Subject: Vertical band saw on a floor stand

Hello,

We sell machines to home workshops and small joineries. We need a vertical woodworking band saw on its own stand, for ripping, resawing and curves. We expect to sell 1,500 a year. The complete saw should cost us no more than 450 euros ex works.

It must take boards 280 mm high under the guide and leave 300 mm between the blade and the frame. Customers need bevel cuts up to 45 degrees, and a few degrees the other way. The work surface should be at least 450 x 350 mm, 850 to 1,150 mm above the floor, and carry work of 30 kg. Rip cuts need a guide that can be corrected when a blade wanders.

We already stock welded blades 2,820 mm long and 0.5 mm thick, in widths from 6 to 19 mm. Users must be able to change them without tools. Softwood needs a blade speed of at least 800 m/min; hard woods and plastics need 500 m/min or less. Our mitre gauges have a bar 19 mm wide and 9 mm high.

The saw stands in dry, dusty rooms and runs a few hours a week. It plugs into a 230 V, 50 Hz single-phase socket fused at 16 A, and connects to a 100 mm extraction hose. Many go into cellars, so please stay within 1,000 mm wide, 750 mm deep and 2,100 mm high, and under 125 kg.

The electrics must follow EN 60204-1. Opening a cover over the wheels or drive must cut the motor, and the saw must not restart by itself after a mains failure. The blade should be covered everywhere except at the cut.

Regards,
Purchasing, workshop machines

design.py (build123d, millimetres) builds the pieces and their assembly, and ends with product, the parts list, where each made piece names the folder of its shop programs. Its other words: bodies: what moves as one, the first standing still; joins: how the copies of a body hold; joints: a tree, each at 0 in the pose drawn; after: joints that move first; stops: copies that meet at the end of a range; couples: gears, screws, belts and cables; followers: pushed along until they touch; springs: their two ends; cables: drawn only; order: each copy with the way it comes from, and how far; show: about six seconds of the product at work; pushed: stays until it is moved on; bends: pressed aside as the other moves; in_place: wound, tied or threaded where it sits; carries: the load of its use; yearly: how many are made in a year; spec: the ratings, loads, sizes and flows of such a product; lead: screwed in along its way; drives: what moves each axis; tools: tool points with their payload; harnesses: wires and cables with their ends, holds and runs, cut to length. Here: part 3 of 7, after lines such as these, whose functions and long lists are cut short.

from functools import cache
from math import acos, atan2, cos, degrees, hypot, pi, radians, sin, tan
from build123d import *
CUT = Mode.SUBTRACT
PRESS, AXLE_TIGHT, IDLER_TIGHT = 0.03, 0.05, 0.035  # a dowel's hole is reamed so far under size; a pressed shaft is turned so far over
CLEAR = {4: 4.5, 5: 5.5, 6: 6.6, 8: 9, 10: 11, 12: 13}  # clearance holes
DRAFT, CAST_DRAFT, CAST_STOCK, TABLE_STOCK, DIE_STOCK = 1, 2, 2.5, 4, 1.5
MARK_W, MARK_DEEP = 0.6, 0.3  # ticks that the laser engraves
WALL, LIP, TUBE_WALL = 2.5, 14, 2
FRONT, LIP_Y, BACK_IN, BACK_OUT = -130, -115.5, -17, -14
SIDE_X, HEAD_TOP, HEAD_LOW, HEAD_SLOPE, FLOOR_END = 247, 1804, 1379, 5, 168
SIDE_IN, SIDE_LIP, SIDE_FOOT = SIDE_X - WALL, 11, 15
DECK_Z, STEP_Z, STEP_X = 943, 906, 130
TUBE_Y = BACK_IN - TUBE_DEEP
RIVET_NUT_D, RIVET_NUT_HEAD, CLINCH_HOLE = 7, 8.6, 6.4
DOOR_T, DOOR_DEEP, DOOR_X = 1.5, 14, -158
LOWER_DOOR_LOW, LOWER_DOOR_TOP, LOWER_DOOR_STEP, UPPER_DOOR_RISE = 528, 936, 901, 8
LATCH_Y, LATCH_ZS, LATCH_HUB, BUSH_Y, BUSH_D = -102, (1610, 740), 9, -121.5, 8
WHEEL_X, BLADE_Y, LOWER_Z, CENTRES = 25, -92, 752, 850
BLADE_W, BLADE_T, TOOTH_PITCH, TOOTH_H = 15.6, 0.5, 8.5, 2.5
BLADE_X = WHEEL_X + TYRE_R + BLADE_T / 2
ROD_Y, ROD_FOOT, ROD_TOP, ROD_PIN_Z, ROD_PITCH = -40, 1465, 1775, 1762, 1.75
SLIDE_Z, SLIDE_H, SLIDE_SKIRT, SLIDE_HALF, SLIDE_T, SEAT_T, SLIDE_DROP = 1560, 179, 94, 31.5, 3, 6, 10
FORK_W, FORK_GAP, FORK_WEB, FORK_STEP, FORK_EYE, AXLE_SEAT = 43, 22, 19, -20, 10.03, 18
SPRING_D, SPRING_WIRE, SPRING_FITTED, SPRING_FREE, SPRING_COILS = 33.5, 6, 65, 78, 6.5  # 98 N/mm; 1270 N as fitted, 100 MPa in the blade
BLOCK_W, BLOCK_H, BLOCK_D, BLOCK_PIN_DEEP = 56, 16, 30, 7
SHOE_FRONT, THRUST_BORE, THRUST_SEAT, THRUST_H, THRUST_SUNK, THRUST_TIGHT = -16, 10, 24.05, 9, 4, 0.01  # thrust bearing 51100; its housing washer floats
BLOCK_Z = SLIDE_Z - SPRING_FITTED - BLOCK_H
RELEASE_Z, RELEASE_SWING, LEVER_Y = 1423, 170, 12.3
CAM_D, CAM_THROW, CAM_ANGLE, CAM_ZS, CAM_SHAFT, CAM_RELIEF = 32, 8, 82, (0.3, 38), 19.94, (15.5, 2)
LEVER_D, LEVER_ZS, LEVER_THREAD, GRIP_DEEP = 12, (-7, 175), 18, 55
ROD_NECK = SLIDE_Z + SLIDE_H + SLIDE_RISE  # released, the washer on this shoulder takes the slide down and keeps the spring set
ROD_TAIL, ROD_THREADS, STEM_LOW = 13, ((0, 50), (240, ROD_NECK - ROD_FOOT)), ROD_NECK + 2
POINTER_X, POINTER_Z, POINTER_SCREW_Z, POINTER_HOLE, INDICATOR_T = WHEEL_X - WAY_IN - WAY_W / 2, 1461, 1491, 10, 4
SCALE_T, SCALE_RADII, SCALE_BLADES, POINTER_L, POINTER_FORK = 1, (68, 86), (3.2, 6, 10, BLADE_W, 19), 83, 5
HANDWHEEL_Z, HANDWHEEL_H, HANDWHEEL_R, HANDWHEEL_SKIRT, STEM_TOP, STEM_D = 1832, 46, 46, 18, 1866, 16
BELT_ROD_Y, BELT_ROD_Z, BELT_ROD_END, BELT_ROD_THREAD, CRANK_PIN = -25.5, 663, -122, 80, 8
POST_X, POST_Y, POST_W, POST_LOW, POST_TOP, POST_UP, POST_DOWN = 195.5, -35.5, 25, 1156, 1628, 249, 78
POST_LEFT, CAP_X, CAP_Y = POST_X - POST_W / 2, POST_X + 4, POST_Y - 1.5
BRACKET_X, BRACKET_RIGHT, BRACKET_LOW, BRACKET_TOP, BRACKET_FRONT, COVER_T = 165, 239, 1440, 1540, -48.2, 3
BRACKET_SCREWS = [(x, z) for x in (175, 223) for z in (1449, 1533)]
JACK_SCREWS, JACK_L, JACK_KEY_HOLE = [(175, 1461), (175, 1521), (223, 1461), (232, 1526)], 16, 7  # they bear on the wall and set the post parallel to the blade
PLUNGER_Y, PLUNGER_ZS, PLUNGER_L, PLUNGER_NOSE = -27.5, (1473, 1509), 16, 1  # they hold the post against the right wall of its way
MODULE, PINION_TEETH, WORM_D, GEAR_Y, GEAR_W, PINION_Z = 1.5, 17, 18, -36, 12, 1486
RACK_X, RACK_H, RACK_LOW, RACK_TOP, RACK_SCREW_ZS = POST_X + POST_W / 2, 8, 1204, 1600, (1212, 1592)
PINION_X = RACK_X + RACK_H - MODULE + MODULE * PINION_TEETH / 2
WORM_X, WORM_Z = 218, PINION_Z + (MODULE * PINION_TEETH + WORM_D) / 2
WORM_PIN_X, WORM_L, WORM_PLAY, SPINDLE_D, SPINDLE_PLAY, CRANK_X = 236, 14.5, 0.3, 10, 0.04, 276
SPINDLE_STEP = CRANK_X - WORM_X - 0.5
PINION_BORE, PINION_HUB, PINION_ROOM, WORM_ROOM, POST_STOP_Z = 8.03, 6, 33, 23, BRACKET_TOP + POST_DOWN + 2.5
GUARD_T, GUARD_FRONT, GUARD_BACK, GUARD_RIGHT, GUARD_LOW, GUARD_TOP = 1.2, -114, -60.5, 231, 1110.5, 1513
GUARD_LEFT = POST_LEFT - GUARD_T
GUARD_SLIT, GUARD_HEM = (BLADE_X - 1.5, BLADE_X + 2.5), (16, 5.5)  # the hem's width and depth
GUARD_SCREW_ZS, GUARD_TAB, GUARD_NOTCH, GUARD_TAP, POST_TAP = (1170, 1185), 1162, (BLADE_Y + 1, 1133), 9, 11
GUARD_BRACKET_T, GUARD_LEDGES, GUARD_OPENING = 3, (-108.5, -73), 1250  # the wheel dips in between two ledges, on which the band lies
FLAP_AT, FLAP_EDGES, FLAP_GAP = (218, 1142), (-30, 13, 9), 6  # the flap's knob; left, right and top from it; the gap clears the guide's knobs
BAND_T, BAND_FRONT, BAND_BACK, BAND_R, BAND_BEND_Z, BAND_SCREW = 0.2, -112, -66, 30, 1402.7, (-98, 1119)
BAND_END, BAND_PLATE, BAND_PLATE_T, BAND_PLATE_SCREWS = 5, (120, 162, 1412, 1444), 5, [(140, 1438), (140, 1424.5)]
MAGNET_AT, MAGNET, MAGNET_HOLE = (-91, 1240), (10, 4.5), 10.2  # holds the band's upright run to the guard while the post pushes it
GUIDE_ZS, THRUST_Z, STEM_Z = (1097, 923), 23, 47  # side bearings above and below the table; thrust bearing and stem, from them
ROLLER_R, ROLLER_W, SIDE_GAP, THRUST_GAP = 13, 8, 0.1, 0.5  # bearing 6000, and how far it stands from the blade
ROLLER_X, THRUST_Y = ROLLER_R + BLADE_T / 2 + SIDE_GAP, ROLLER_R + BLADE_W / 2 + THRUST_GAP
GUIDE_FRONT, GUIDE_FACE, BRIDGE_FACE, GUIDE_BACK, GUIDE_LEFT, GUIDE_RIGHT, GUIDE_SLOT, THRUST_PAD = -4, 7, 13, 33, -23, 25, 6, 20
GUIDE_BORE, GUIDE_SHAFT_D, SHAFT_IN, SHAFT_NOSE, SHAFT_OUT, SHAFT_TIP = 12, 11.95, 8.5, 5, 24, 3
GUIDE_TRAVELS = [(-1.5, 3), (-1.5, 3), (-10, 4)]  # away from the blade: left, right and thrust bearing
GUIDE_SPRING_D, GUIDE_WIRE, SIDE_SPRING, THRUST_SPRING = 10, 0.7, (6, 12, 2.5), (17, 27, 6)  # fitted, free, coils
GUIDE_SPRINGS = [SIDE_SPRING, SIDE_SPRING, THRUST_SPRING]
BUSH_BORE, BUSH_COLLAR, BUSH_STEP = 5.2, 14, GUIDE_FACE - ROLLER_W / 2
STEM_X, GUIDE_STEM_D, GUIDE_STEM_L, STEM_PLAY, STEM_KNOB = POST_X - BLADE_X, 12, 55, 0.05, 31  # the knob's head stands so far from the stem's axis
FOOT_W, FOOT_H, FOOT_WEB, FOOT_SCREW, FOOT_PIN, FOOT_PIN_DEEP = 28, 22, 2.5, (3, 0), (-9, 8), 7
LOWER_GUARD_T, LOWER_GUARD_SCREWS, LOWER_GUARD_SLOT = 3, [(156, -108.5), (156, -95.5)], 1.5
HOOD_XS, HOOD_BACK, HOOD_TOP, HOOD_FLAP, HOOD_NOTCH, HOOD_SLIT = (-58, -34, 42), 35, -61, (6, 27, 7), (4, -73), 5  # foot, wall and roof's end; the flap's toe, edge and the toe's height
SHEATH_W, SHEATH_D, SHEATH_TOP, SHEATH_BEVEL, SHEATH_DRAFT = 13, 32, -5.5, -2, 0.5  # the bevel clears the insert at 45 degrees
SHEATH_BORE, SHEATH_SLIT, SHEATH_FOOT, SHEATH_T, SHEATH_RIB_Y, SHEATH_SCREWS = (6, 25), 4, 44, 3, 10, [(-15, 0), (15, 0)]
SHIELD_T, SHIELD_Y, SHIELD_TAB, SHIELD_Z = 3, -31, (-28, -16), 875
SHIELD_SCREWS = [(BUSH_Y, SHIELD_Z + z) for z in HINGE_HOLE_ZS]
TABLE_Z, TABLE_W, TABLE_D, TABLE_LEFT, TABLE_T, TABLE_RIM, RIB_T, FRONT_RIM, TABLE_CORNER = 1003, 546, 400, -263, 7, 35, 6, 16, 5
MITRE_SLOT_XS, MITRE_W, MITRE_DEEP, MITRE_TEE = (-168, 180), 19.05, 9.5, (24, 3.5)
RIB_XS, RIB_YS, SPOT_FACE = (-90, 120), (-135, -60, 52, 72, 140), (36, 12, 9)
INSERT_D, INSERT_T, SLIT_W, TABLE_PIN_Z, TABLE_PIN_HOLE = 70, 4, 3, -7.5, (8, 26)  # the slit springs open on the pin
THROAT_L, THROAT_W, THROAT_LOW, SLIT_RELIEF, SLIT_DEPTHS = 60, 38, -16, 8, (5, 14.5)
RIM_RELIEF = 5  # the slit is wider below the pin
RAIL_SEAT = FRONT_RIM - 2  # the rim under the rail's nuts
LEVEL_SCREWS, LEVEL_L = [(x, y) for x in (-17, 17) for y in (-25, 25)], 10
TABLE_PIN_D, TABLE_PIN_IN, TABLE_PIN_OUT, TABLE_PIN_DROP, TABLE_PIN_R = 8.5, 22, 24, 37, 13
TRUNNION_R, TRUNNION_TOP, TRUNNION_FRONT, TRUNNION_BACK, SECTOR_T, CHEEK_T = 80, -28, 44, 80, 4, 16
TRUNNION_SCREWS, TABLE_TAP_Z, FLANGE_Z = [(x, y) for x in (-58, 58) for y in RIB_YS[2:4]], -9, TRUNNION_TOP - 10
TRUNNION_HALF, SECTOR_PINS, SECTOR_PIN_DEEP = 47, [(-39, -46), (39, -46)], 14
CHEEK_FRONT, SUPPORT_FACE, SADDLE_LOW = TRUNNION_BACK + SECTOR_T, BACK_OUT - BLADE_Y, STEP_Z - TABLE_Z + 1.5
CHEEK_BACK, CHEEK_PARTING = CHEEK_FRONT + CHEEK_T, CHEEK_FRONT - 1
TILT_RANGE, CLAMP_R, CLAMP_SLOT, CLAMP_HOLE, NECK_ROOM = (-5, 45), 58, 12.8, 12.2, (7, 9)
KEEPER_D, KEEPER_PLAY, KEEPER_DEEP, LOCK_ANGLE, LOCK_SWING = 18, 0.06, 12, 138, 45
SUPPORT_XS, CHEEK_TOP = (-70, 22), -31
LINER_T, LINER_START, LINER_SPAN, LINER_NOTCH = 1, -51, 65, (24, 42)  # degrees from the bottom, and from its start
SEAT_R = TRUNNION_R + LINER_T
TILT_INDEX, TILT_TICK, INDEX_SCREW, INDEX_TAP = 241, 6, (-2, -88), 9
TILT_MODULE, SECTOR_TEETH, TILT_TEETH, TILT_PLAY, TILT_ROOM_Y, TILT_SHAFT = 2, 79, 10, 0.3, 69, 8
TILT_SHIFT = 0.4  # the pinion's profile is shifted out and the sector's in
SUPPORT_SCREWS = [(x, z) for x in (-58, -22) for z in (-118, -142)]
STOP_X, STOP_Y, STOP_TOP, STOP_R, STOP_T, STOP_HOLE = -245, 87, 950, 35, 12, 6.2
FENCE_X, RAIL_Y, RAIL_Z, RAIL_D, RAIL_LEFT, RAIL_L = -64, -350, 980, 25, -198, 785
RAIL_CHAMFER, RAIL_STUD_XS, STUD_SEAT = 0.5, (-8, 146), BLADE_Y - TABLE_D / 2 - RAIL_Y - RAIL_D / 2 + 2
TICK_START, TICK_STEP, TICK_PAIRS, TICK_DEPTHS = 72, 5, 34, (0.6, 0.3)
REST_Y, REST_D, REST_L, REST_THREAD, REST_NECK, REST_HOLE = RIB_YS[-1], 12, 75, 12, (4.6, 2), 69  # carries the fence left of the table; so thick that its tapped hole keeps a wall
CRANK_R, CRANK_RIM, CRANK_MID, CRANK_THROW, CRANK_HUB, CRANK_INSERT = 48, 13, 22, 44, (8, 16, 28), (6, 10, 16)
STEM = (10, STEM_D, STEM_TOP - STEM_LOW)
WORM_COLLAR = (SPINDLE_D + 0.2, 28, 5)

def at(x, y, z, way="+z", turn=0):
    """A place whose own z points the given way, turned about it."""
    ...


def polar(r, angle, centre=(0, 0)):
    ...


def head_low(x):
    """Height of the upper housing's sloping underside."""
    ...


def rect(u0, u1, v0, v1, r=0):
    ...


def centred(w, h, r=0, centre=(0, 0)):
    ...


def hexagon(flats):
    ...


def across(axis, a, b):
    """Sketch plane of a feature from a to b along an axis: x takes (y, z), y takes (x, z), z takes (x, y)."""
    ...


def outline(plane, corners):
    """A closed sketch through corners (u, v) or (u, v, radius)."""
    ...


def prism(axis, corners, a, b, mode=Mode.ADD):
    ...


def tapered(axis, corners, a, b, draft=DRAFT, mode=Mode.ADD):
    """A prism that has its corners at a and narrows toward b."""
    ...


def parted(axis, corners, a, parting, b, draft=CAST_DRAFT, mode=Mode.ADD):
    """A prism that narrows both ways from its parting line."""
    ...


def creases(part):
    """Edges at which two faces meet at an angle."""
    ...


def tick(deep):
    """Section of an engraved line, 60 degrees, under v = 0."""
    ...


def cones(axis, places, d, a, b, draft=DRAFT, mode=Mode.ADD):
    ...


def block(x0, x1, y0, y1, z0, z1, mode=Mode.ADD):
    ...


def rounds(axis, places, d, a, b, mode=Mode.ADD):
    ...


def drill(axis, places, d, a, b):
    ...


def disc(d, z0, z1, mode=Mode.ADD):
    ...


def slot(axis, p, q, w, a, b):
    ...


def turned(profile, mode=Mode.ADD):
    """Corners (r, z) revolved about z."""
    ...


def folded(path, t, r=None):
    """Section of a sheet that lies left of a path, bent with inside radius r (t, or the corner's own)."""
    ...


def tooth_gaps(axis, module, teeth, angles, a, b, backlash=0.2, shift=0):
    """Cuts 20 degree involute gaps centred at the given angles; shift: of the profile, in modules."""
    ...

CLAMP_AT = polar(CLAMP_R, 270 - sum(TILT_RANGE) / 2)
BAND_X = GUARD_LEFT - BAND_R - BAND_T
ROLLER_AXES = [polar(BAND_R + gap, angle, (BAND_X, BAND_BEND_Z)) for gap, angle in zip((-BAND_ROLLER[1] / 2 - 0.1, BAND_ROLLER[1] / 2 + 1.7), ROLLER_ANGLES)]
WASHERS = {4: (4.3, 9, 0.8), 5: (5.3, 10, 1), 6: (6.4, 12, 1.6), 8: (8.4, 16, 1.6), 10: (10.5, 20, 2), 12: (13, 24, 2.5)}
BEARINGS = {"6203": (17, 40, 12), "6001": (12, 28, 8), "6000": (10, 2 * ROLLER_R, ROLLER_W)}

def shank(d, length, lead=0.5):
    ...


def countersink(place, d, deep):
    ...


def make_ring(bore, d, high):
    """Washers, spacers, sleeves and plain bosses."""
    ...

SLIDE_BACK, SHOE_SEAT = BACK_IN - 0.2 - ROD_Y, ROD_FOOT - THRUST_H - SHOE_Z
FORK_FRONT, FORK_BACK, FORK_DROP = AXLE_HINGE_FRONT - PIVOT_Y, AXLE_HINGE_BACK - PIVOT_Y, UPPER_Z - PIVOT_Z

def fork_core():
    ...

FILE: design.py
def axle_hinge_casting():
    front, back, foot, half = FORK_FRONT - CAST_STOCK, FORK_BACK + CAST_STOCK, FORK_DROP - 27, FORK_W / 2 + CAST_STOCK
    with BuildPart(mode=Mode.PRIVATE) as p:
        parted("x", [(front, foot, 4), (back, foot, 3), (back, -18, 6), (10, -9, 6), (10, 11, 9), (-12, 11, 9), (-20, -55, 20),
                     (front, FORK_DROP + 20, 4)], -half, 0, half, 1.2)
        add(fork_core(), mode=CUT)
    return p.part


def make_axle_hinge():
    """Fork that hangs on the slide's cross pin, from that pin's axis."""
    with BuildPart() as p:
        add(axle_hinge_casting())
        block(-FORK_W / 2, FORK_W / 2, FORK_FRONT, 20, 2 * FORK_DROP, 20, Mode.INTERSECT)
        block(-FORK_W, FORK_W, FORK_BACK, 20, 2 * FORK_DROP, FORK_STEP, CUT)
        drill("x", [(0, 0)], FORK_EYE, -FORK_W, FORK_W)
        drill("y", [(0, FORK_DROP)], AXLE_SEAT, FORK_FRONT, FORK_FRONT + FORK_WEB + 3)
    return p.part


def make_tension_rod():
    neck, top, journal = ROD_NECK - ROD_FOOT, ROD_TOP - ROD_FOOT, THRUST_BORE + THRUST_TIGHT
    with BuildPart() as p:
        turned([*shank(journal, ROD_TAIL), (journal / 2, 0), (6, 0), (6, neck - 0.5), (5.5, neck), (4.9, neck), (4.9, top - 0.5), (4.4, top), (0, top)])
        drill("y", [(0, ROD_PIN_Z - ROD_FOOT)], 4, -6, 6)
    return p.part


def make_tension_stem():
    with BuildPart() as p:
        add(make_ring(*STEM))
        drill("y", [(0, z - STEM_LOW) for z in (ROD_PIN_Z, HANDWHEEL_Z + CRANK_PIN)], 4, -10, 10)
    return p.part


def make_tension_block():
    with BuildPart() as p:
        prism("z", centred(BLOCK_W, BLOCK_D), 0, BLOCK_H)
        disc(12, 0, BLOCK_H, CUT)
        drill("y", [(0, BLOCK_H / 2)], 4, -BLOCK_D / 2, BLOCK_PIN_DEEP - BLOCK_D / 2)
    return p.part


def make_lifting_shoe():
    with BuildPart() as p:
        prism("z", rect(-SLIDE_HALF, SLIDE_HALF, SHOE_FRONT, SLIDE_BACK, 2), 0, SHOE_SEAT + THRUST_SUNK)
        disc(THRUST_SEAT, SHOE_SEAT, SHOE_SEAT + THRUST_SUNK, CUT)
        disc(CLEAR[10], SHOE_SEAT + THRUST_H - ROD_TAIL - 1, SHOE_SEAT, CUT)
    return p.part


def make_release_cam():
    """From the back wall's inner face; z runs forward."""
    lever, (neck, wide) = BACK_IN - LEVER_Y, CAM_RELIEF
    with BuildPart() as p:
        turned([*shank(CAM_SHAFT, 14 - lever), (CAM_SHAFT / 2, CAM_ZS[0] - wide), (neck / 2, CAM_ZS[0] - wide), (neck / 2, CAM_ZS[0]), (0, CAM_ZS[0])])
        rounds("z", [polar(CAM_THROW, CAM_ANGLE)], CAM_D, *CAM_ZS)
        chamfer(p.edges().sort_by(Axis.Z)[-1], 1)
        drill("x", [(0, lever)], LEVER_D, -CAM_D, CAM_D)
    return p.part


def make_release_lever():
    with BuildPart() as p:
        disc(LEVER_D, *LEVER_ZS)
        chamfer(p.edges().filter_by(GeomType.CIRCLE), 1)
    return p.part


def make_lever_grip():
    bore = LEVER_D / 2 - 0.15
    with BuildPart() as p:
        turned([(bore, 0), (9, 0), (12, 65, 6), (0, 65), (0, GRIP_DEEP), (bore, GRIP_DEEP)])
    return p.part


def make_wing_nut():
    with BuildPart() as p:
        turned([(4, 0), (8, 0), (6.4, 10.4), (4, 10.4)])
        for i in (-1, 1):
            prism("y", [(i * 6, 3.7), (i * 7.4, 3.7), (i * 15.2, 9.6), (i * 20, 18.4), (i * 13.6, 20.8), (i * 6, 10.4)], -1.6, 1.6)
    return p.part


def make_indicator_plate():
    screw = POINTER_SCREW_Z - POINTER_Z
    with BuildPart() as p:
        prism("z", rect(-7, 7, -10, screw + 15, 5), 0, INDICATOR_T)
        slot("z", (0, screw - 4), (0, screw + 4), CLEAR[5], 0, INDICATOR_T)
        disc(4, 0, INDICATOR_T, CUT)
    return p.part


def make_pointer():
    with BuildPart() as p:
        prism("z", [(-POINTER_L, -0.6), (-45, -7), (58, -7, 1), (58, 7, 1), (-45, 7), (-POINTER_L, 0.6)], 0, 1)
        slot("z", (30, 0), (70, 0), POINTER_FORK, 0, 1)
        disc(5.7, 0, 1, CUT)
    return p.part


def scale_plate():
    with BuildPart(mode=Mode.PRIVATE) as p:
        prism("z", rect(-112, -22, -56, 11, 2), 0, SCALE_T)
    return p.part


def scale_ticks():
    """A tick for each blade width; the spring's squeeze goes with the width."""
    rises = (BLOCK_Z + BLOCK_H / 2 - POINTER_Z + (SPRING_FREE - SPRING_FITTED) * (w / BLADE_W - 1) for w in SCALE_BLADES)
    return [[polar(-r, degrees(atan2(rise, WHEEL_X - POINTER_X))) for r in SCALE_RADII] for rise in rises]


def make_tension_scale():
    """From the pointer's pivot."""
    with BuildPart() as p:
        add(scale_plate())
        for ends in scale_ticks():
            slot("z", *ends, MARK_W, SCALE_T - MARK_DEEP, SCALE_T)
    return p.part


# ---------------------------------------------------------------- Guide post, guard and guides

def on_bracket(x, z):
    return (x - POST_X, z - PINION_Z)


def make_post():
    half = POST_W / 2
    with BuildPart() as p:
        prism("z", centred(POST_W, POST_W), 0, POST_TOP - POST_LOW)
        drill("z", [FOOT_SCREW], 6, 0, POST_TAP)
        drill("z", [FOOT_PIN], 3, 0, FOOT_PIN_DEEP)
        drill("x", [(0, z - POST_LOW) for z in GUARD_SCREW_ZS], 5, -half, GUARD_TAP - half)
        drill("x", [(GEAR_Y - POST_Y, z - POST_LOW) for z in RACK_SCREW_ZS], 4, half - POST_TAP, half)
        drill("y", [(0, POST_STOP_Z - POST_LOW)], 5, -half, half)
    return p.part


def make_post_foot():
    """Holds the upper guide's stem under the post."""
    half, stem = FOOT_W / 2, GUIDE_ZS[0] + STEM_Z - POST_LOW
    with BuildPart() as p:
        prism("z", centred(FOOT_W, FOOT_W, 2), -FOOT_H, 0)
        drill("y", [(0, stem)], GUIDE_STEM_D, -half, half)
        drill("x", [(0, stem)], 5, -half, 0)
        with Locations(at(*FOOT_SCREW, -FOOT_H, "-z")):
            CounterBoreHole(CLEAR[6] / 2, CLEAR[10] / 2, FOOT_H - FOOT_WEB)
        drill("z", [FOOT_PIN], 3, -FOOT_PIN_DEEP, 0)
    return p.part


def rack_gaps():
    first, last = (int((z - PINION_Z) / (pi * MODULE)) for z in RACK_SCREW_ZS)
    return [k * pi * MODULE for k in range(first + 2, last - 1)]


def make_rack():
    """From the post's face, at the pinion's height."""
    pitch, slope = pi * MODULE, tan(radians(20))
    wide, narrow, root = pitch / 4 + 0.05 + MODULE * slope, pitch / 4 + 0.05 - 1.25 * MODULE * slope, RACK_H - 2.25 * MODULE
    with BuildPart() as p:
        block(0, RACK_H, -GEAR_W / 2, GEAR_W / 2, RACK_LOW - PINION_Z, RACK_TOP - PINION_Z)
        with BuildSketch(Plane.XZ):
            with Locations(*((0, z) for z in rack_gaps())):
                Polygon((RACK_H, -wide), (RACK_H, wide), (root, narrow), (root, -narrow), align=None)
        extrude(amount=GEAR_W, both=True, mode=CUT)
        for z in RACK_SCREW_ZS:
            countersink(at(RACK_H, 0, z - PINION_Z, "+x"), 4, RACK_H)
    return p.part


def bracket_outline():
    left, right, low, top = BRACKET_X, BRACKET_RIGHT, BRACKET_LOW, BRACKET_TOP
    corners = [(left + 4, low), (right - 9, low), (right - 9, low + 20), (right, low + 29), (right, top - 10), (right - 10, top), (left, top), (left, low + 16)]
    return [(*on_bracket(*c), 4) for c in corners]


def bracket_pockets():
    """Outline and floor of the rooms for the post, the rack and the worm."""
    half, gear, worm = POST_W / 2 + 0.1, BACK_IN - GEAR_Y, WORM_Z - PINION_Z
    return {"post": (rect(-half - 0.1, POST_W / 2, -62, 62, 7), BACK_IN - POST_Y - half),
            "rack": (rect(half - 7, half + RACK_H + 1, -62, 62, 7), gear - GEAR_W / 2 - 0.3),
            "worm": (rect(half - 7, 62, worm - WORM_ROOM / 2, worm + WORM_ROOM / 2, 7), gear - WORM_ROOM / 2)}


def post_bracket_casting():
    with BuildPart(mode=Mode.PRIVATE) as p:
        tapered("z", bracket_outline(), -DIE_STOCK, BACK_IN - BRACKET_FRONT + DIE_STOCK)
        tapered("z", centred(POST_W - 3, 120), BACK_IN - BRACKET_FRONT + DIE_STOCK, bracket_pockets()["post"][1] + DIE_STOCK, 3, CUT)
        fillet([e for e in p.edges(Select.LAST).filter_by(Axis.Y) if e.center().Z < 10], 3)
    return p.part


def make_post_bracket():
    deep = BACK_IN - BRACKET_FRONT
    with BuildPart() as p:
        add(post_bracket_casting())
        block(-60, 60, -60, 60, 0, deep, Mode.INTERSECT)
        for corners, floor in bracket_pockets().values():
            prism("z", corners, floor, deep, CUT)
        drill("z", [on_bracket(PINION_X, PINION_Z)], PINION_ROOM, bracket_pockets()["rack"][1], deep)
        drill("z", [on_bracket(PINION_X, PINION_Z)], 8 - PRESS, 0, deep)
        drill("z", [(0, 0)], CLEAR[8], 0, deep)
        drill("z", [on_bracket(*s) for s in BRACKET_SCREWS + JACK_SCREWS], 6, 0, deep)
        drill("x", [(z - PINION_Z, BACK_IN - PLUNGER_Y) for z in PLUNGER_ZS], 8, BRACKET_X - POST_X, 0)
    return p.part


@cache
def make_post_plunger():
    """From the tip of its nose, which is pressed half-way in."""
    end = PLUNGER_NOSE + PLUNGER_L
    with BuildPart() as p:
        turned([(0, 0), (2, 0, 0.5), (2, PLUNGER_NOSE), (3.4, PLUNGER_NOSE), (4, PLUNGER_NOSE + 0.6), (4, end), (0, end)])
        prism("z", hexagon(4), end - 3, end, CUT)
    return p.part


def make_bracket_cover():
    """Keeps the post and the pinion in; the worm is greased through its notch."""
    left, ear, right, notch, half = BRACKET_X + 1, BRACKET_RIGHT - 9.5, BRACKET_RIGHT - 3, RACK_X + RACK_H - 3, WORM_ROOM / 2
    corners = [(left + 4, BRACKET_LOW + 1), (ear, BRACKET_LOW + 1), (ear, PINION_Z - 22), (right, PINION_Z - 16), (right, WORM_Z - half), (notch, WORM_Z - half),
               (notch, WORM_Z + half + 5), (ear, WORM_Z + half + 5), (ear, BRACKET_TOP), (left, BRACKET_TOP), (left, BRACKET_LOW + 14)]
    with BuildPart() as p:
        prism("z", [(*on_bracket(*c), 2) for c in corners], 0, COVER_T)
        drill("z", [on_bracket(*s) for s in BRACKET_SCREWS], CLEAR[6], 0, COVER_T)
        drill("z", [on_bracket(x, z) for x, z in JACK_SCREWS if x < ear], JACK_KEY_HOLE, 0, COVER_T)
    return p.part


def post_pinion_blank():
    tip, top = MODULE * (PINION_TEETH / 2 + 1), GEAR_W + PINION_HUB
    with BuildPart(mode=Mode.PRIVATE) as p:
        turned([(PINION_BORE / 2, 0), (tip - 0.4, 0), (tip, 0.4), (tip, GEAR_W - 0.4), (tip - 0.4, GEAR_W), (8, GEAR_W), (8, top - 0.4), (7.6, top), (PINION_BORE / 2, top)])
    return p.part


def make_post_pinion():
    with BuildPart() as p:
        add(post_pinion_blank())
        tooth_gaps("z", MODULE, PINION_TEETH, [360 * k / PINION_TEETH for k in range(PINION_TEETH)], 0, GEAR_W)
    return p.part


def worm_groove():
    """Where its middle starts along z, and its width at the root."""
    lead = pi * MODULE
    return PINION_X - WORM_X - 3 * lead, lead / 2 + WORM_PLAY - 2.5 * MODULE * tan(radians(20))


def worm_blank():
    tip, end = WORM_D / 2 + MODULE, SIDE_IN - WORM_COLLAR[2] - 0.2 - WORM_X
    with BuildPart(mode=Mode.PRIVATE) as p:
        turned([(SPINDLE_D / 2, 0), (tip, 0), (tip, WORM_L), (7, WORM_L), (7, end - 0.4), (6.6, end), (SPINDLE_D / 2, end)])
    return p.part

def make_worm():
    (start, root), lead, r = worm_groove(), pi * MODULE, WORM_D / 2
    wide = root / 2 + 2.45 * MODULE * tan(radians(20))
    with BuildPart() as groove:
        with BuildLine():
            turn = Helix(lead, lead, r)
        sweep(outline(Plane.XZ, [(r - 1.25 * MODULE, -root / 2), (r + 1.2 * MODULE, -wide), (r + 1.2 * MODULE, wide), (r - 1.25 * MODULE, root / 2)]), turn, is_frenet=True)
    with BuildPart() as p:
        add(worm_blank())
        for k in range(6):
            with Locations((0, 0, start + k * lead)):
                add(groove.part, mode=CUT)
        drill("x", [(0, WORM_PIN_X - WORM_X)], 3, -8, 8)
    return p.part


def make_worm_spindle():
    r, seat, step, end = (SPINDLE_D - SPINDLE_PLAY) / 2, (CRANK_HUB[0] - SPINDLE_PLAY) / 2, SPINDLE_STEP, CRANK_X + 20 - WORM_X
    with BuildPart() as p:
        turned([*shank(2 * r, 0, 0.8), (r, step - 1), (seat, step), (seat, end - 0.8), (seat - 0.8, end), (0, end)])
        drill("x", [(0, WORM_PIN_X - WORM_X)], 3, -5, 5)
        drill("y", [(0, CRANK_X + CRANK_PIN - WORM_X)], 3, -5, 5)
    return p.part


def from_post(corners):
    return [(x - POST_X, y - POST_Y) for x, y in corners]


def make_guard_bracket():
    """Angle between the post and the guard's back; its top edge stops the post's rise."""
    left, back = POST_LEFT - GUARD_BRACKET_T, POST_Y + 9
    with BuildPart() as p:
        prism("z", folded(from_post([(left, back), (left, GUARD_BACK), (GUARD_RIGHT - 5, GUARD_BACK)]), GUARD_BRACKET_T),
              GUARD_TAB - POST_LOW, BRACKET_LOW - POST_UP - POST_LOW)
        drill("x", [(0, z - POST_LOW) for z in GUARD_SCREW_ZS], CLEAR[5], -POST_W, 0)
    return p.part


def make_guard_side():
    """An open hem along the blade's slit stiffens the strip that stands free before the wheel."""
    (wide, deep), edge = GUARD_HEM, GUARD_SLIT[0]
    path = from_post([(GUARD_LEFT, GUARD_BACK), (GUARD_LEFT, GUARD_FRONT), (edge, GUARD_FRONT), (edge, GUARD_FRONT + deep), (edge - wide, GUARD_FRONT + deep)])
    path[2:4] = [(*c, deep / 2 - GUARD_T) for c in path[2:4]]
    with BuildPart() as p:
        prism("z", folded(path, GUARD_T), GUARD_LOW - POST_LOW, GUARD_TOP - POST_LOW)
        for y, z0, z1 in ((GUARD_LEDGES[0], GUARD_OPENING, GUARD_TOP), (GUARD_LEDGES[1], GUARD_TAB, GUARD_TOP), (GUARD_NOTCH[0], GUARD_LOW, GUARD_NOTCH[1])):
            block(-POST_W, 0, y - POST_Y, POST_W, z0 - POST_LOW, z1 - POST_LOW, CUT)
        for (y, z), d in ((BAND_SCREW, CLINCH_HOLE), (MAGNET_AT, MAGNET_HOLE)):
            drill("x", [(y - POST_Y, z - POST_LOW)], d, -POST_W, 0)
    return p.part


def guard_channel_sheet():
    path = [(GUARD_SLIT[1], GUARD_FRONT), (GUARD_RIGHT, GUARD_FRONT), (GUARD_RIGHT, GUARD_BACK), (GUARD_LEFT, GUARD_BACK), (GUARD_LEFT, GUARD_LEDGES[1])]
    with BuildPart(mode=Mode.PRIVATE) as p:
        prism("z", folded(from_post(path), GUARD_T), GUARD_LOW - POST_LOW, GUARD_TOP - POST_LOW)
        for right, y in ((2 * POST_W, GUARD_BACK - 3), (0, GUARD_LEDGES[1])):
            block(-POST_W, right, y - POST_Y, 0, GUARD_LOW - POST_LOW, GUARD_TAB - POST_LOW, CUT)
        drill("y", [(FLAP_AT[0] - POST_X, FLAP_AT[1] - POST_LOW)], CLINCH_HOLE, GUARD_FRONT - POST_Y, GUARD_FRONT + GUARD_T - POST_Y)
    return p.part


def height_ticks():
    """The guide's height over the table, every 10 mm, read at the housing's lower edge."""
    zero, start = head_low(SIDE_X) + GUIDE_ZS[0] - ROLLER_R - TABLE_Z - POST_LOW, GUARD_FRONT + 6 - POST_Y
    return [[(y, zero - h) for y in (start, start + (8 if h % 50 else 14))] for h in range(0, 331, 10)]


def make_guard_channel():
    with BuildPart() as p:
        add(guard_channel_sheet())
        for ends in height_ticks():
            slot("x", *ends, MARK_W, GUARD_RIGHT - POST_X - MARK_DEEP, GUARD_RIGHT - POST_X)
    return p.part


def make_guard_flap():
    """Covers the blade before the upper guide; with its knob loose it swings aside from the guide's knobs and the blade's slit."""
    left, right, top = FLAP_EDGES
    with BuildPart() as p:
        prism("z", rect(left, right, GUIDE_ZS[0] - ROLLER_R - FLAP_AT[1], top, 5), 0, GUARD_T)
        drill("z", [(0, 0)], CLEAR[5], 0, GUARD_T)
    return p.part


def make_guard_band():
    """A flat spring strip, drawn as its rollers flex it (810 MPa). It lies on both ledges of the guard's open side, and runs along the track as the post rises."""
    r, lying = BAND_R + BAND_T, WALL + DOOR_T + BAND_T + 0.1 - BAND_BEND_Z
    path = [(r, GUARD_LOW - BAND_BEND_Z), (r, r / tan(radians(33.9)), BAND_R), (73 - BAND_X, head_low(73) + lying, 100), (BAND_END - BAND_X, head_low(BAND_END) + lying)]
    with BuildPart() as p:
        prism("y", folded(path, BAND_T), 0, BAND_BACK - BAND_FRONT)
        block(0, r, GUARD_NOTCH[0] - BAND_FRONT, 50, GUARD_LOW - BAND_BEND_Z, GUARD_NOTCH[1] - BAND_BEND_Z, CUT)
        drill("x", [(BAND_SCREW[0] - BAND_FRONT, BAND_SCREW[1] - BAND_BEND_Z)], CLEAR[5], 0, r)
    return p.part


def make_band_magnet():
    with BuildPart() as p:
        disc(MAGNET[0], 0, MAGNET[1])
        chamfer(p.edges().sort_by(Axis.Z)[-1], 0.5)
    return p.part


def make_band_plate():
    """Carries two rollers: the band runs over the first and under the second."""
    with BuildPart() as p:
        prism("y", rect(*BAND_PLATE, 5), TUBE_Y - BAND_PLATE_T, TUBE_Y)
        for places, d in ((BAND_PLATE_SCREWS, CLEAR[5]), (ROLLER_AXES, 6)):
            drill("y", places, d, TUBE_Y - BAND_PLATE_T, TUBE_Y)
    return p.part


# Seats of the left, right and thrust bearing on a guide body: z runs toward the knob, x away from the blade
GUIDE_SEATS = [at(-ROLLER_X, GUIDE_FACE, 0, "-y", 180), at(ROLLER_X, GUIDE_FACE, 0, "-y"), at(GUIDE_FACE, THRUST_Y, THRUST_Z, "-x", 180)]
IN_BORE = at(0, 0, -SHAFT_IN, "+x")


def guide_slots():
    """Ends of the three slots, which stop the knobs' screws."""
    play = (GUIDE_SLOT - 5) / 2
    return [((near + play, 0), (far - play, 0)) for near, far in GUIDE_TRAVELS]


def guide_body_casting():
    """A bar behind the side bearings, an upright beside the thrust bearing, and a bridge over it to the stem."""
    left, right, inner, bar, bridge = GUIDE_LEFT, GUIDE_RIGHT, GUIDE_FACE - DIE_STOCK, THRUST_Z - ROLLER_R - 1, THRUST_Z + ROLLER_R + 1
    with BuildPart(mode=Mode.PRIVATE) as p:
        tapered("y", [(left, -bar, 3), (right, -bar, 3), (right, bridge, 8), (3, STEM_Z + 10, 8), (STEM_X - 10, STEM_Z + 10, 8), (STEM_X - 10, bridge, 6),
                      (inner, bridge, 2), (inner, bar, 2), (left, bar, 3)], GUIDE_BACK, BRIDGE_FACE, CAST_DRAFT)
        tapered("y", rect(left, right, -bar, bar, 3), GUIDE_BACK, GUIDE_FACE, CAST_DRAFT)
        tapered("y", rect(inner - 1, right, THRUST_Z - 9.5, THRUST_Z + 9.5, 4), GUIDE_BACK, GUIDE_FRONT, CAST_DRAFT)
        prism("z", [(-2, GUIDE_FACE), (2, GUIDE_FACE), (1, GUIDE_FACE + 5, 0.8), (-1, GUIDE_FACE + 5, 0.8)], -bar, bar + 1, CUT)
    return p.part


@cache
def make_guide_body():
    """From the blade's middle, at the height of the side bearings."""
    with BuildPart() as p:
        add(guide_body_casting())
        block(0, GUIDE_FACE, GUIDE_FRONT, GUIDE_BACK, THRUST_Z - THRUST_PAD / 2, THRUST_Z + THRUST_PAD / 2, CUT)
        for seat, ends, (fitted, _, _) in zip(GUIDE_SEATS, guide_slots(), GUIDE_SPRINGS):
            drill(Plane(seat * IN_BORE), [(0, 0)], GUIDE_BORE, -SHAFT_NOSE - fitted, SHAFT_OUT)
            slot(Plane(seat), *ends, GUIDE_SLOT, -SHAFT_IN, 0)
        drill("y", [(STEM_X, STEM_Z)], GUIDE_STEM_D - PRESS, BRIDGE_FACE, GUIDE_BACK)
    return p.part


@cache
def make_guide_stem():
    """Its head is pressed into the guide body; the rest slides under a wing knob's screw, to bring the side bearings behind the blade's gullets."""
    head, r, step = GUIDE_STEM_D / 2, (GUIDE_STEM_D - STEM_PLAY) / 2, GUIDE_BACK - BRIDGE_FACE
    with BuildPart() as p:
        turned([*shank(GUIDE_STEM_D, 0), (head, step), (r, step + 1), (r, GUIDE_STEM_L - 1), (r - 1, GUIDE_STEM_L), (0, GUIDE_STEM_L)])
    return p.part


def guide_shaft_blank():
    r, tip = GUIDE_SHAFT_D / 2, SHAFT_OUT + SHAFT_TIP
    with BuildPart(mode=Mode.PRIVATE) as p:
        turned([*shank(GUIDE_SHAFT_D, SHAFT_NOSE), (r, SHAFT_OUT - 1), (r - 1, SHAFT_OUT), (3.5, SHAFT_OUT), (3.5, tip, 1.6), (0, tip)])
    return p.part


@cache
def make_guide_shaft():
    """Pressed in against its spring, it brings its bearing up to the blade; the knob's screw draws it against the bore's wall."""
    with BuildPart() as p:
        add(guide_shaft_blank())
        drill("y", [(0, 0)], 5, -GUIDE_BORE, GUIDE_BORE)
    return p.part


@cache
def make_guide_bush():
    bore, collar, seat, top = BUSH_BORE / 2, BUSH_COLLAR / 2, BEARINGS["6000"][0] / 2, BUSH_STEP + ROLLER_W - 0.2
    with BuildPart() as p:
        turned([(bore, 0), (collar - 0.3, 0), (collar, 0.3), (collar, BUSH_STEP), (seat, BUSH_STEP), (seat, top - 0.5), (seat - 0.5, top), (bore, top)])
    return p.part


def make_guide_spring(fitted):
    return make_ring(GUIDE_SPRING_D - 2 * GUIDE_WIRE, GUIDE_SPRING_D, fitted)


def make_lower_guard():
    """A hood over the lower guide, open toward the door's shield. The blade leaves forward by its slit; the slots centre it on the blade."""
    (foot, wall, end), t, front, deck = HOOD_XS, LOWER_GUARD_T, LIP_Y - BLADE_Y, STEP_Z - TABLE_Z
    toe, flap, high = HOOD_FLAP
    with BuildPart() as p:
        prism("y", folded([(foot, deck), (wall + t, deck), (wall + t, HOOD_TOP - t), (end, HOOD_TOP - t)], t), front, HOOD_BACK)
        block(foot, 0, HOOD_NOTCH[0], HOOD_BACK, deck, HOOD_NOTCH[1], CUT)
        block(flap - t, end, HOOD_BACK - 1.5 * t, HOOD_BACK, deck, HOOD_TOP, CUT)
        prism("x", folded([(0, HOOD_TOP - t), (HOOD_BACK, HOOD_TOP - t), (HOOD_BACK, deck)], t), flap, end)
        block(toe, flap, HOOD_BACK, HOOD_BACK + t, deck, deck + high)
        slot("z", (0, front), (0, (SHEATH_BORE[1] - HOOD_SLIT) / 2 + 1), HOOD_SLIT, HOOD_TOP - t, HOOD_TOP)
        drill("z", SHEATH_SCREWS, 4, HOOD_TOP - t, HOOD_TOP)
        for x, y in LOWER_GUARD_SCREWS:
            slot("z", *((x - BLADE_X + i * LOWER_GUARD_SLOT, y - BLADE_Y) for i in (-1, 1)), CLEAR[5], deck, deck + t)
    return p.part


def sheath_core():
    """The blade's room in the sheath, and the slit before it."""
    (bore, deep), lip = (v / 2 for v in SHEATH_BORE), SHEATH_SLIT / 2
    side = [(lip, -SHEATH_D / 2 - 5), (lip, -deep - 1), (bore, -deep), (bore, deep, 1)]
    with BuildPart(mode=Mode.PRIVATE) as p:
        tapered("z", side + [(-c[0], *c[1:]) for c in side[::-1]], HOOD_TOP, SHEATH_TOP, SHEATH_DRAFT)
    return p.part


def make_blade_sheath():
    """Stands on the lower guard and closes round the blade up into the table's throat, at every tilt; the blade leaves forward by its slit."""
    toe, sole = SHEATH_FOOT / 2 - 1, HOOD_TOP + SHEATH_T
    with BuildPart() as p:
        for i in (-1, 1):
            tapered("z", centred(SHEATH_FOOT, SHEATH_T, 0, (0, i * SHEATH_RIB_Y)), sole, SHEATH_TOP, SHEATH_DRAFT)
        prism("y", [(-toe, sole), (toe, sole), (SHEATH_BORE[0] / 2, sole / 2), (1.5 - SHEATH_W / 2, SHEATH_TOP - 1)], -SHEATH_D, SHEATH_D, Mode.INTERSECT)
        tapered("z", centred(SHEATH_FOOT, SHEATH_D, 3), HOOD_TOP, sole, SHEATH_DRAFT)
        tapered("z", centred(SHEATH_W, SHEATH_D, 2), HOOD_TOP, SHEATH_TOP, SHEATH_DRAFT)
        add(sheath_core(), mode=CUT)
        prism("y", [(SHEATH_BEVEL, SHEATH_TOP), (SHEATH_BEVEL + SHEATH_W, SHEATH_TOP - SHEATH_W), (SHEATH_BEVEL + SHEATH_W, SHEATH_TOP)], -SHEATH_D, SHEATH_D, CUT)
        drill("z", SHEATH_SCREWS, CLEAR[4], HOOD_TOP, sole)
    return p.part


def make_blade_shield():
    """Clear front and right side of the lower guard. It rides on the interlocked door, so the guide's knobs and the blade lie free when that is open."""
    t, side, door, sill = SHIELD_T, SIDE_X + WASHERS[4][2] - BLADE_X, LOWER_DOOR_STEP + 1 - TABLE_Z, STEP_Z + 1 - TABLE_Z
    face, neck, ear, low = (SHIELD_Y, SHIELD_Y + t), SHIELD_Y + 2 * t + 1, BUSH_Y - BLADE_Y, SHIELD_SCREWS[0][1] - 9 - TABLE_Z
    with BuildPart() as p:
        prism("z", folded([(HOOD_XS[1], SHIELD_Y), (side + t, SHIELD_Y), (side + t, HOOD_BACK + LOWER_GUARD_T)], t), sill, HOOD_TOP)
        block(HOOD_XS[1], side - t - 1, *face, door, sill)
        prism("y", rect(*SHIELD_TAB, door - 8, sill, 2), *face)
        prism("x", [(neck, sill), (neck, door - 3, 2), (ear - 7, door - 3, 3), (ear - 7, low, 4), (ear + 8, low, 4), (neck + 22, sill)], side, side + t)
        drill("x", [(y - BLADE_Y, z - TABLE_Z) for y, z in SHIELD_SCREWS], CLEAR[4], side, side + t)
    return p.part


# ---------------------------------------------------------------- Table and trunnion

def table_cell(x0, x1, y0, y1, pads):
    """The hollow between four ribs, round the pads that stand in it."""
    with BuildPart(mode=Mode.PRIVATE) as p:
        tapered("z", rect(x0 + RIB_T / 2, x1 - RIB_T / 2, y0 + RIB_T / 2, y1 - RIB_T / 2, 6), -TABLE_RIM, -TABLE_T, CAST_DRAFT)
        add(pads, mode=CUT)
        fillet([e for e in creases(p.part) if e.center().Z > 1 - TABLE_RIM], 2.5)
    return p.part


def table_pads(low):
    """Seats of the trunnion and of the stop bolt."""
    for x in {x for x, _ in TRUNNION_SCREWS}:
        tapered("z", centred(24, 44, 8, (x, (TRUNNION_FRONT + TRUNNION_BACK) / 2)), -TABLE_T, low, CAST_DRAFT)
    tapered("z", rect(TABLE_LEFT - 2, STOP_X + 14, STOP_Y - 15, STOP_Y + 15, 7), -TABLE_T, -TABLE_RIM, CAST_DRAFT)


def table_casting():
    left, right, half, under = TABLE_LEFT, TABLE_LEFT + TABLE_W, TABLE_D / 2, -TABLE_T
    xs, ys = (left + RIB_T / 2, *RIB_XS, right - RIB_T / 2), (FRONT_RIM - RIB_T / 2 - half, *RIB_YS, half - RIB_T / 2)
    with BuildPart(mode=Mode.PRIVATE) as pads:
        for x in MITRE_SLOT_XS:
            tapered("z", rect(x - 21, x + 21, -half, half), under, -MITRE_DEEP - RIB_T, 25)
        tapered("z", rect(-14, 14, -half, 0), under, THROAT_LOW, 25)
        tapered("z", rect(-14, 14, -half, RIB_YS[0] + 2), under, -20, 10)
        cones("z", [(0, 0)], INSERT_D + 16, under, THROAT_LOW, 25)
        table_pads(-TABLE_RIM)
    with BuildPart(mode=Mode.PRIVATE) as p:
        tapered("z", rect(left - TABLE_STOCK, right + TABLE_STOCK, -half - TABLE_STOCK, half + TABLE_STOCK, 6), TABLE_STOCK, -TABLE_RIM, 1.5)
        tapered("z", rect(left + RIB_T, right - RIB_T, FRONT_RIM - half, half - RIB_T, 6), -TABLE_RIM, TRUNNION_TOP + 2, CAST_DRAFT, CUT)
        add([table_cell(*x, *y, pads.part) for x in zip(xs, xs[1:]) for y in zip(ys, ys[1:])], mode=CUT)
        table_pads(TRUNNION_TOP - CAST_STOCK)
        tapered("z", centred(THROAT_L, THROAT_W, 8), -21, TABLE_STOCK, CAST_DRAFT, CUT)
    return p.part


def table_outline():
    left, right, half, c = TABLE_LEFT, TABLE_LEFT + TABLE_W, TABLE_D / 2, TABLE_CORNER
    return [(left + c, -half), (right - c, -half), (right, c - half), (right, half - c), (right - c, half), (left + c, half), (left, half - c), (left, c - half)]


def slit_runs():
    """The blade's slit, relieved from below: start, end, depth and the relief's width. It is deeper round the pin."""
    step = TABLE_PIN_HOLE[1] + (SLIT_RELIEF - TABLE_D) / 2
    return [((0, -THROAT_W / 2), (0, step), SLIT_DEPTHS[0], SLIT_RELIEF), ((0, -TABLE_D / 2 - SLIT_RELIEF), (0, step + 1), SLIT_DEPTHS[1], RIM_RELIEF)]


def rail_nut_seats():
    wide, deep, _ = SPOT_FACE
    return [centred(wide, deep + 2, deep / 2 + 0.5, (x - BLADE_X, RAIL_SEAT + (deep + 2 - TABLE_D) / 2)) for x in RAIL_STUD_XS]


def make_table():
    half, (tee, tee_high) = TABLE_D / 2, MITRE_TEE
    with BuildPart() as p:
        add(table_casting())
        prism("z", table_outline(), -TABLE_RIM, 0, Mode.INTERSECT)
        block(-TRUNNION_R, TRUNNION_R, 0, 100, -TABLE_RIM, TRUNNION_TOP, CUT)
        for corners in rail_nut_seats():
            prism("z", corners, -TABLE_RIM, -SPOT_FACE[2], CUT)
        for x in MITRE_SLOT_XS:  # 3/4 x 3/8 inch mitre slots
            block(x - MITRE_W / 2, x + MITRE_W / 2, -half, half, -MITRE_DEEP, 0, CUT)
            block(x - tee / 2, x + tee / 2, -half, half, -MITRE_DEEP, tee_high - MITRE_DEEP, CUT)
        disc(INSERT_D, -INSERT_T, 0, CUT)
        drill("z", LEVEL_SCREWS, 6, -TABLE_RIM, 0)
        for start, end, deep, wide in slit_runs():
            slot("z", start, end, wide, -TABLE_RIM, -deep)
        block(-SLIT_W / 2, SLIT_W / 2, -half, 0, -TABLE_RIM, 0, CUT)
        drill("y", [(0, TABLE_PIN_Z)], TABLE_PIN_HOLE[0], -half, TABLE_PIN_HOLE[1] + SLIT_RELIEF - half)
        drill("y", [(x - BLADE_X, RAIL_Z - TABLE_Z) for x in RAIL_STUD_XS], CLEAR[10], -half, RAIL_SEAT - half)
        drill("x", [(REST_Y, -REST_D / 2)], 6, TABLE_LEFT, TABLE_LEFT + REST_THREAD + 3)
        drill("z", [*TRUNNION_SCREWS, (STOP_X, STOP_Y)], 8, -TABLE_RIM, TABLE_TAP_Z)
    return p.part


def make_table_insert():
    r = INSERT_D / 2 - 0.3
    with BuildPart() as p:
        turned([(0, -INSERT_T), (r - 0.6, -INSERT_T), (r, 1.2 - INSERT_T), (r, 0), (0, 0)])
        prism("y", [(-1.5, 0), (-2, -INSERT_T), (2 + INSERT_T, -INSERT_T), (2, -0.8), (2, 0)], -INSERT_D, 13, CUT)
        cones("z", [polar(27, 30 * k) for k in range(12) if k != 9] + [polar(15, a) for a in (0, 50, 130, 180, 230, 310)], 4.6, -INSERT_T, 0, mode=CUT)
    return p.part


def make_table_pin():
    with BuildPart() as p:
        with BuildLine(Plane.YZ):
            FilletPolyline((TABLE_PIN_IN, 0), (-TABLE_PIN_OUT, 0), (-TABLE_PIN_OUT, -TABLE_PIN_DROP), radius=TABLE_PIN_R)
        with BuildSketch(Plane.XZ.offset(-TABLE_PIN_IN)):
            Circle(TABLE_PIN_D / 2)
        sweep()
        with BuildPart(mode=Mode.PRIVATE) as ground:
            turned(rect((TABLE_PIN_HOLE[0] + PRESS) / 2, TABLE_PIN_D, -1, TABLE_PIN_IN))
        with Locations(at(0, 0, 0, "+y")):
            add(ground.part, mode=CUT)
    return p.part


def clamp_slot(y, more=0, wide=CLAMP_SLOT):
    """Its ends stop the table on the bolt's shank; more: the degrees that the square neck or the keeper needs beyond them."""
    half = (TILT_RANGE[1] - TILT_RANGE[0]) / 2 - degrees((CLAMP_SLOT - 12) / 2 / CLAMP_R) + more
    with BuildSketch(across("y", y, y)) as sketch:
        with BuildLine(mode=Mode.PRIVATE):
            arc = CenterArc((0, 0), CLAMP_R, 270 - half, 2 * half)
        SlotArc(arc, wide)
    return sketch.sketch


def keeper_slot(y, play=KEEPER_PLAY):
    return clamp_slot(y, 1, KEEPER_D + play)


def make_trunnion_keeper():
    """Bonded into the cheek round the clamp bolt, it runs in the trunnion's groove and holds it down in its seat while the lock is loose."""
    bore, r, long = CLAMP_HOLE / 2, KEEPER_D / 2, CHEEK_T + SECTOR_T + KEEPER_DEEP - 1
    with BuildPart() as p:
        turned([(bore, 0), (r - 0.5, 0), (r, 1), (r, long - 1), (r - 0.5, long), (bore, long)])
    return p.part


@cache
def make_seat_liner():
    """Slideway strip, glued into the support's seat and notched for the pinion; from the tilt axis."""
    with BuildPart() as p:
        revolve(outline(Plane.YZ, rect(TRUNNION_FRONT, TRUNNION_BACK, -SEAT_R, -TRUNNION_R)), -Axis.Y, LINER_SPAN)
        revolve(outline(Plane.YZ.rotated((0, -LINER_NOTCH[0], 0)), rect(TILT_ROOM_Y, TRUNNION_BACK, -SEAT_R - 1, 1 - TRUNNION_R)), -Axis.Y,
                LINER_NOTCH[1] - LINER_NOTCH[0], mode=CUT)
    return p.part


def trunnion_section(y):
    with BuildSketch(across("y", y, y)) as sketch:
        add(outline(Plane.XY, [(-70, TRUNNION_TOP, 1), (-70, FLANGE_Z, 1), (-TRUNNION_HALF, FLANGE_Z, 4.3), (-TRUNNION_HALF, -TRUNNION_R), (TRUNNION_HALF, -TRUNNION_R),
                               (TRUNNION_HALF, FLANGE_Z, 4.3), (70, FLANGE_Z, 1), (70, TRUNNION_TOP, 1)]))
        Circle(TRUNNION_R - 0.05, mode=Mode.INTERSECT)
    return sketch.sketch


def tilt_ticks():
    return [TILT_INDEX + angle for angle in range(TILT_RANGE[0], TILT_RANGE[1] + 1, 5)]


def make_trunnion():
    with BuildPart() as p:
        extrude(trunnion_section(TRUNNION_FRONT), TRUNNION_BACK - TRUNNION_FRONT, dir=(0, 1, 0))
        for more, deep in ((0, TRUNNION_BACK - TRUNNION_FRONT), NECK_ROOM):
            extrude(clamp_slot(TRUNNION_FRONT, more), deep, dir=(0, 1, 0), mode=CUT)
        extrude(keeper_slot(TRUNNION_BACK), KEEPER_DEEP, dir=(0, -1, 0), mode=CUT)
        drill("z", TRUNNION_SCREWS, CLEAR[8], FLANGE_Z, TRUNNION_TOP)
        drill("y", SECTOR_PINS, 5, TRUNNION_BACK - SECTOR_PIN_DEEP, TRUNNION_BACK)
        with BuildPart(mode=Mode.PRIVATE) as line:
            prism("x", tick(TICK_DEPTHS[1]), TRUNNION_R - TILT_TICK, TRUNNION_R)
        for angle in tilt_ticks():
            with Locations(at(0, TRUNNION_FRONT, 0, "-y", angle)):
                add(line.part, mode=CUT)
    return p.part


def make_tilt_pointer():
    (x, z), (u, v) = polar(TRUNNION_R + 0.3, TILT_INDEX), INDEX_SCREW
    with BuildPart() as p:
        prism("z", [(x, z, 0.3), (x - 8, v - 5, 2), (u + 6, v - 5, 2), (u + 6, v + 5, 2), (x + 2, v + 5, 1)], 0, GUARD_T)
        drill("z", [INDEX_SCREW], CLEAR[4], 0, GUARD_T)
    return p.part


def make_tilt_sector():
    y0, y1 = TRUNNION_BACK, TRUNNION_BACK + SECTOR_T
    with BuildPart() as p:
        prism("y", rect(-TRUNNION_HALF, TRUNNION_HALF, -TRUNNION_R - 5, FLANGE_Z, 3), y0, y1)
        rounds("y", [(0, 0)], 2 * TRUNNION_R - 0.2, y0, y1, Mode.INTERSECT)  # topped to pass over the seat
        tooth_gaps("y", TILT_MODULE, SECTOR_TEETH, [270 + k * 360 / SECTOR_TEETH for k in range(-7, 8)], y0, y1, TILT_PLAY, -TILT_SHIFT)
        extrude(keeper_slot(y0, 0.8), SECTOR_T, dir=(0, 1, 0), mode=CUT)
        drill("y", SECTOR_PINS, 5, y0, y1)
    return p.part


def support_casting():
    low, deck, root = SUPPORT_SCREWS[1][1] - 12, SADDLE_LOW - CAST_STOCK, SUPPORT_FACE - CAST_STOCK
    seat, front, cheek = SEAT_R - CAST_STOCK, TRUNNION_FRONT - CAST_STOCK, CHEEK_FRONT - CAST_STOCK
    (left, right), eye = SUPPORT_XS, [(CLAMP_AT[0] + x, CHEEK_TOP, 14) for x in (14, -14)]
    with BuildPart(mode=Mode.PRIVATE) as p:
        tapered("y", [(left, deck, 3), (right, deck, 3), (right, -74, 3), (-20, -49), (left, -49, 3)], CHEEK_PARTING, front, 1.2)
        tapered("y", rect(left, right, low, deck + 12, 8), CHEEK_PARTING, root, 1.2)
        parted("y", [(left, low, 8), (right, low, 8), (right, -72, 8), *eye, (left, -45, 6)], cheek, CHEEK_PARTING, CHEEK_BACK + CAST_STOCK, 1.2)
        revolve(outline(Plane.XY, [(0, front - 1), (seat, front - 1), (seat - 1, cheek + 0.3, 3), (0, cheek + 0.3)]), Axis.Y, mode=CUT)
        prism("x", [(root + 1, deck + 2), (root - 3, deck + 2), (root - 3, deck + 0.5), (root + 0.1, deck + 0.5, 3), (root + 0.1, deck - 3), (root + 1, deck - 3)], left + 4, right - 4)
    return p.part
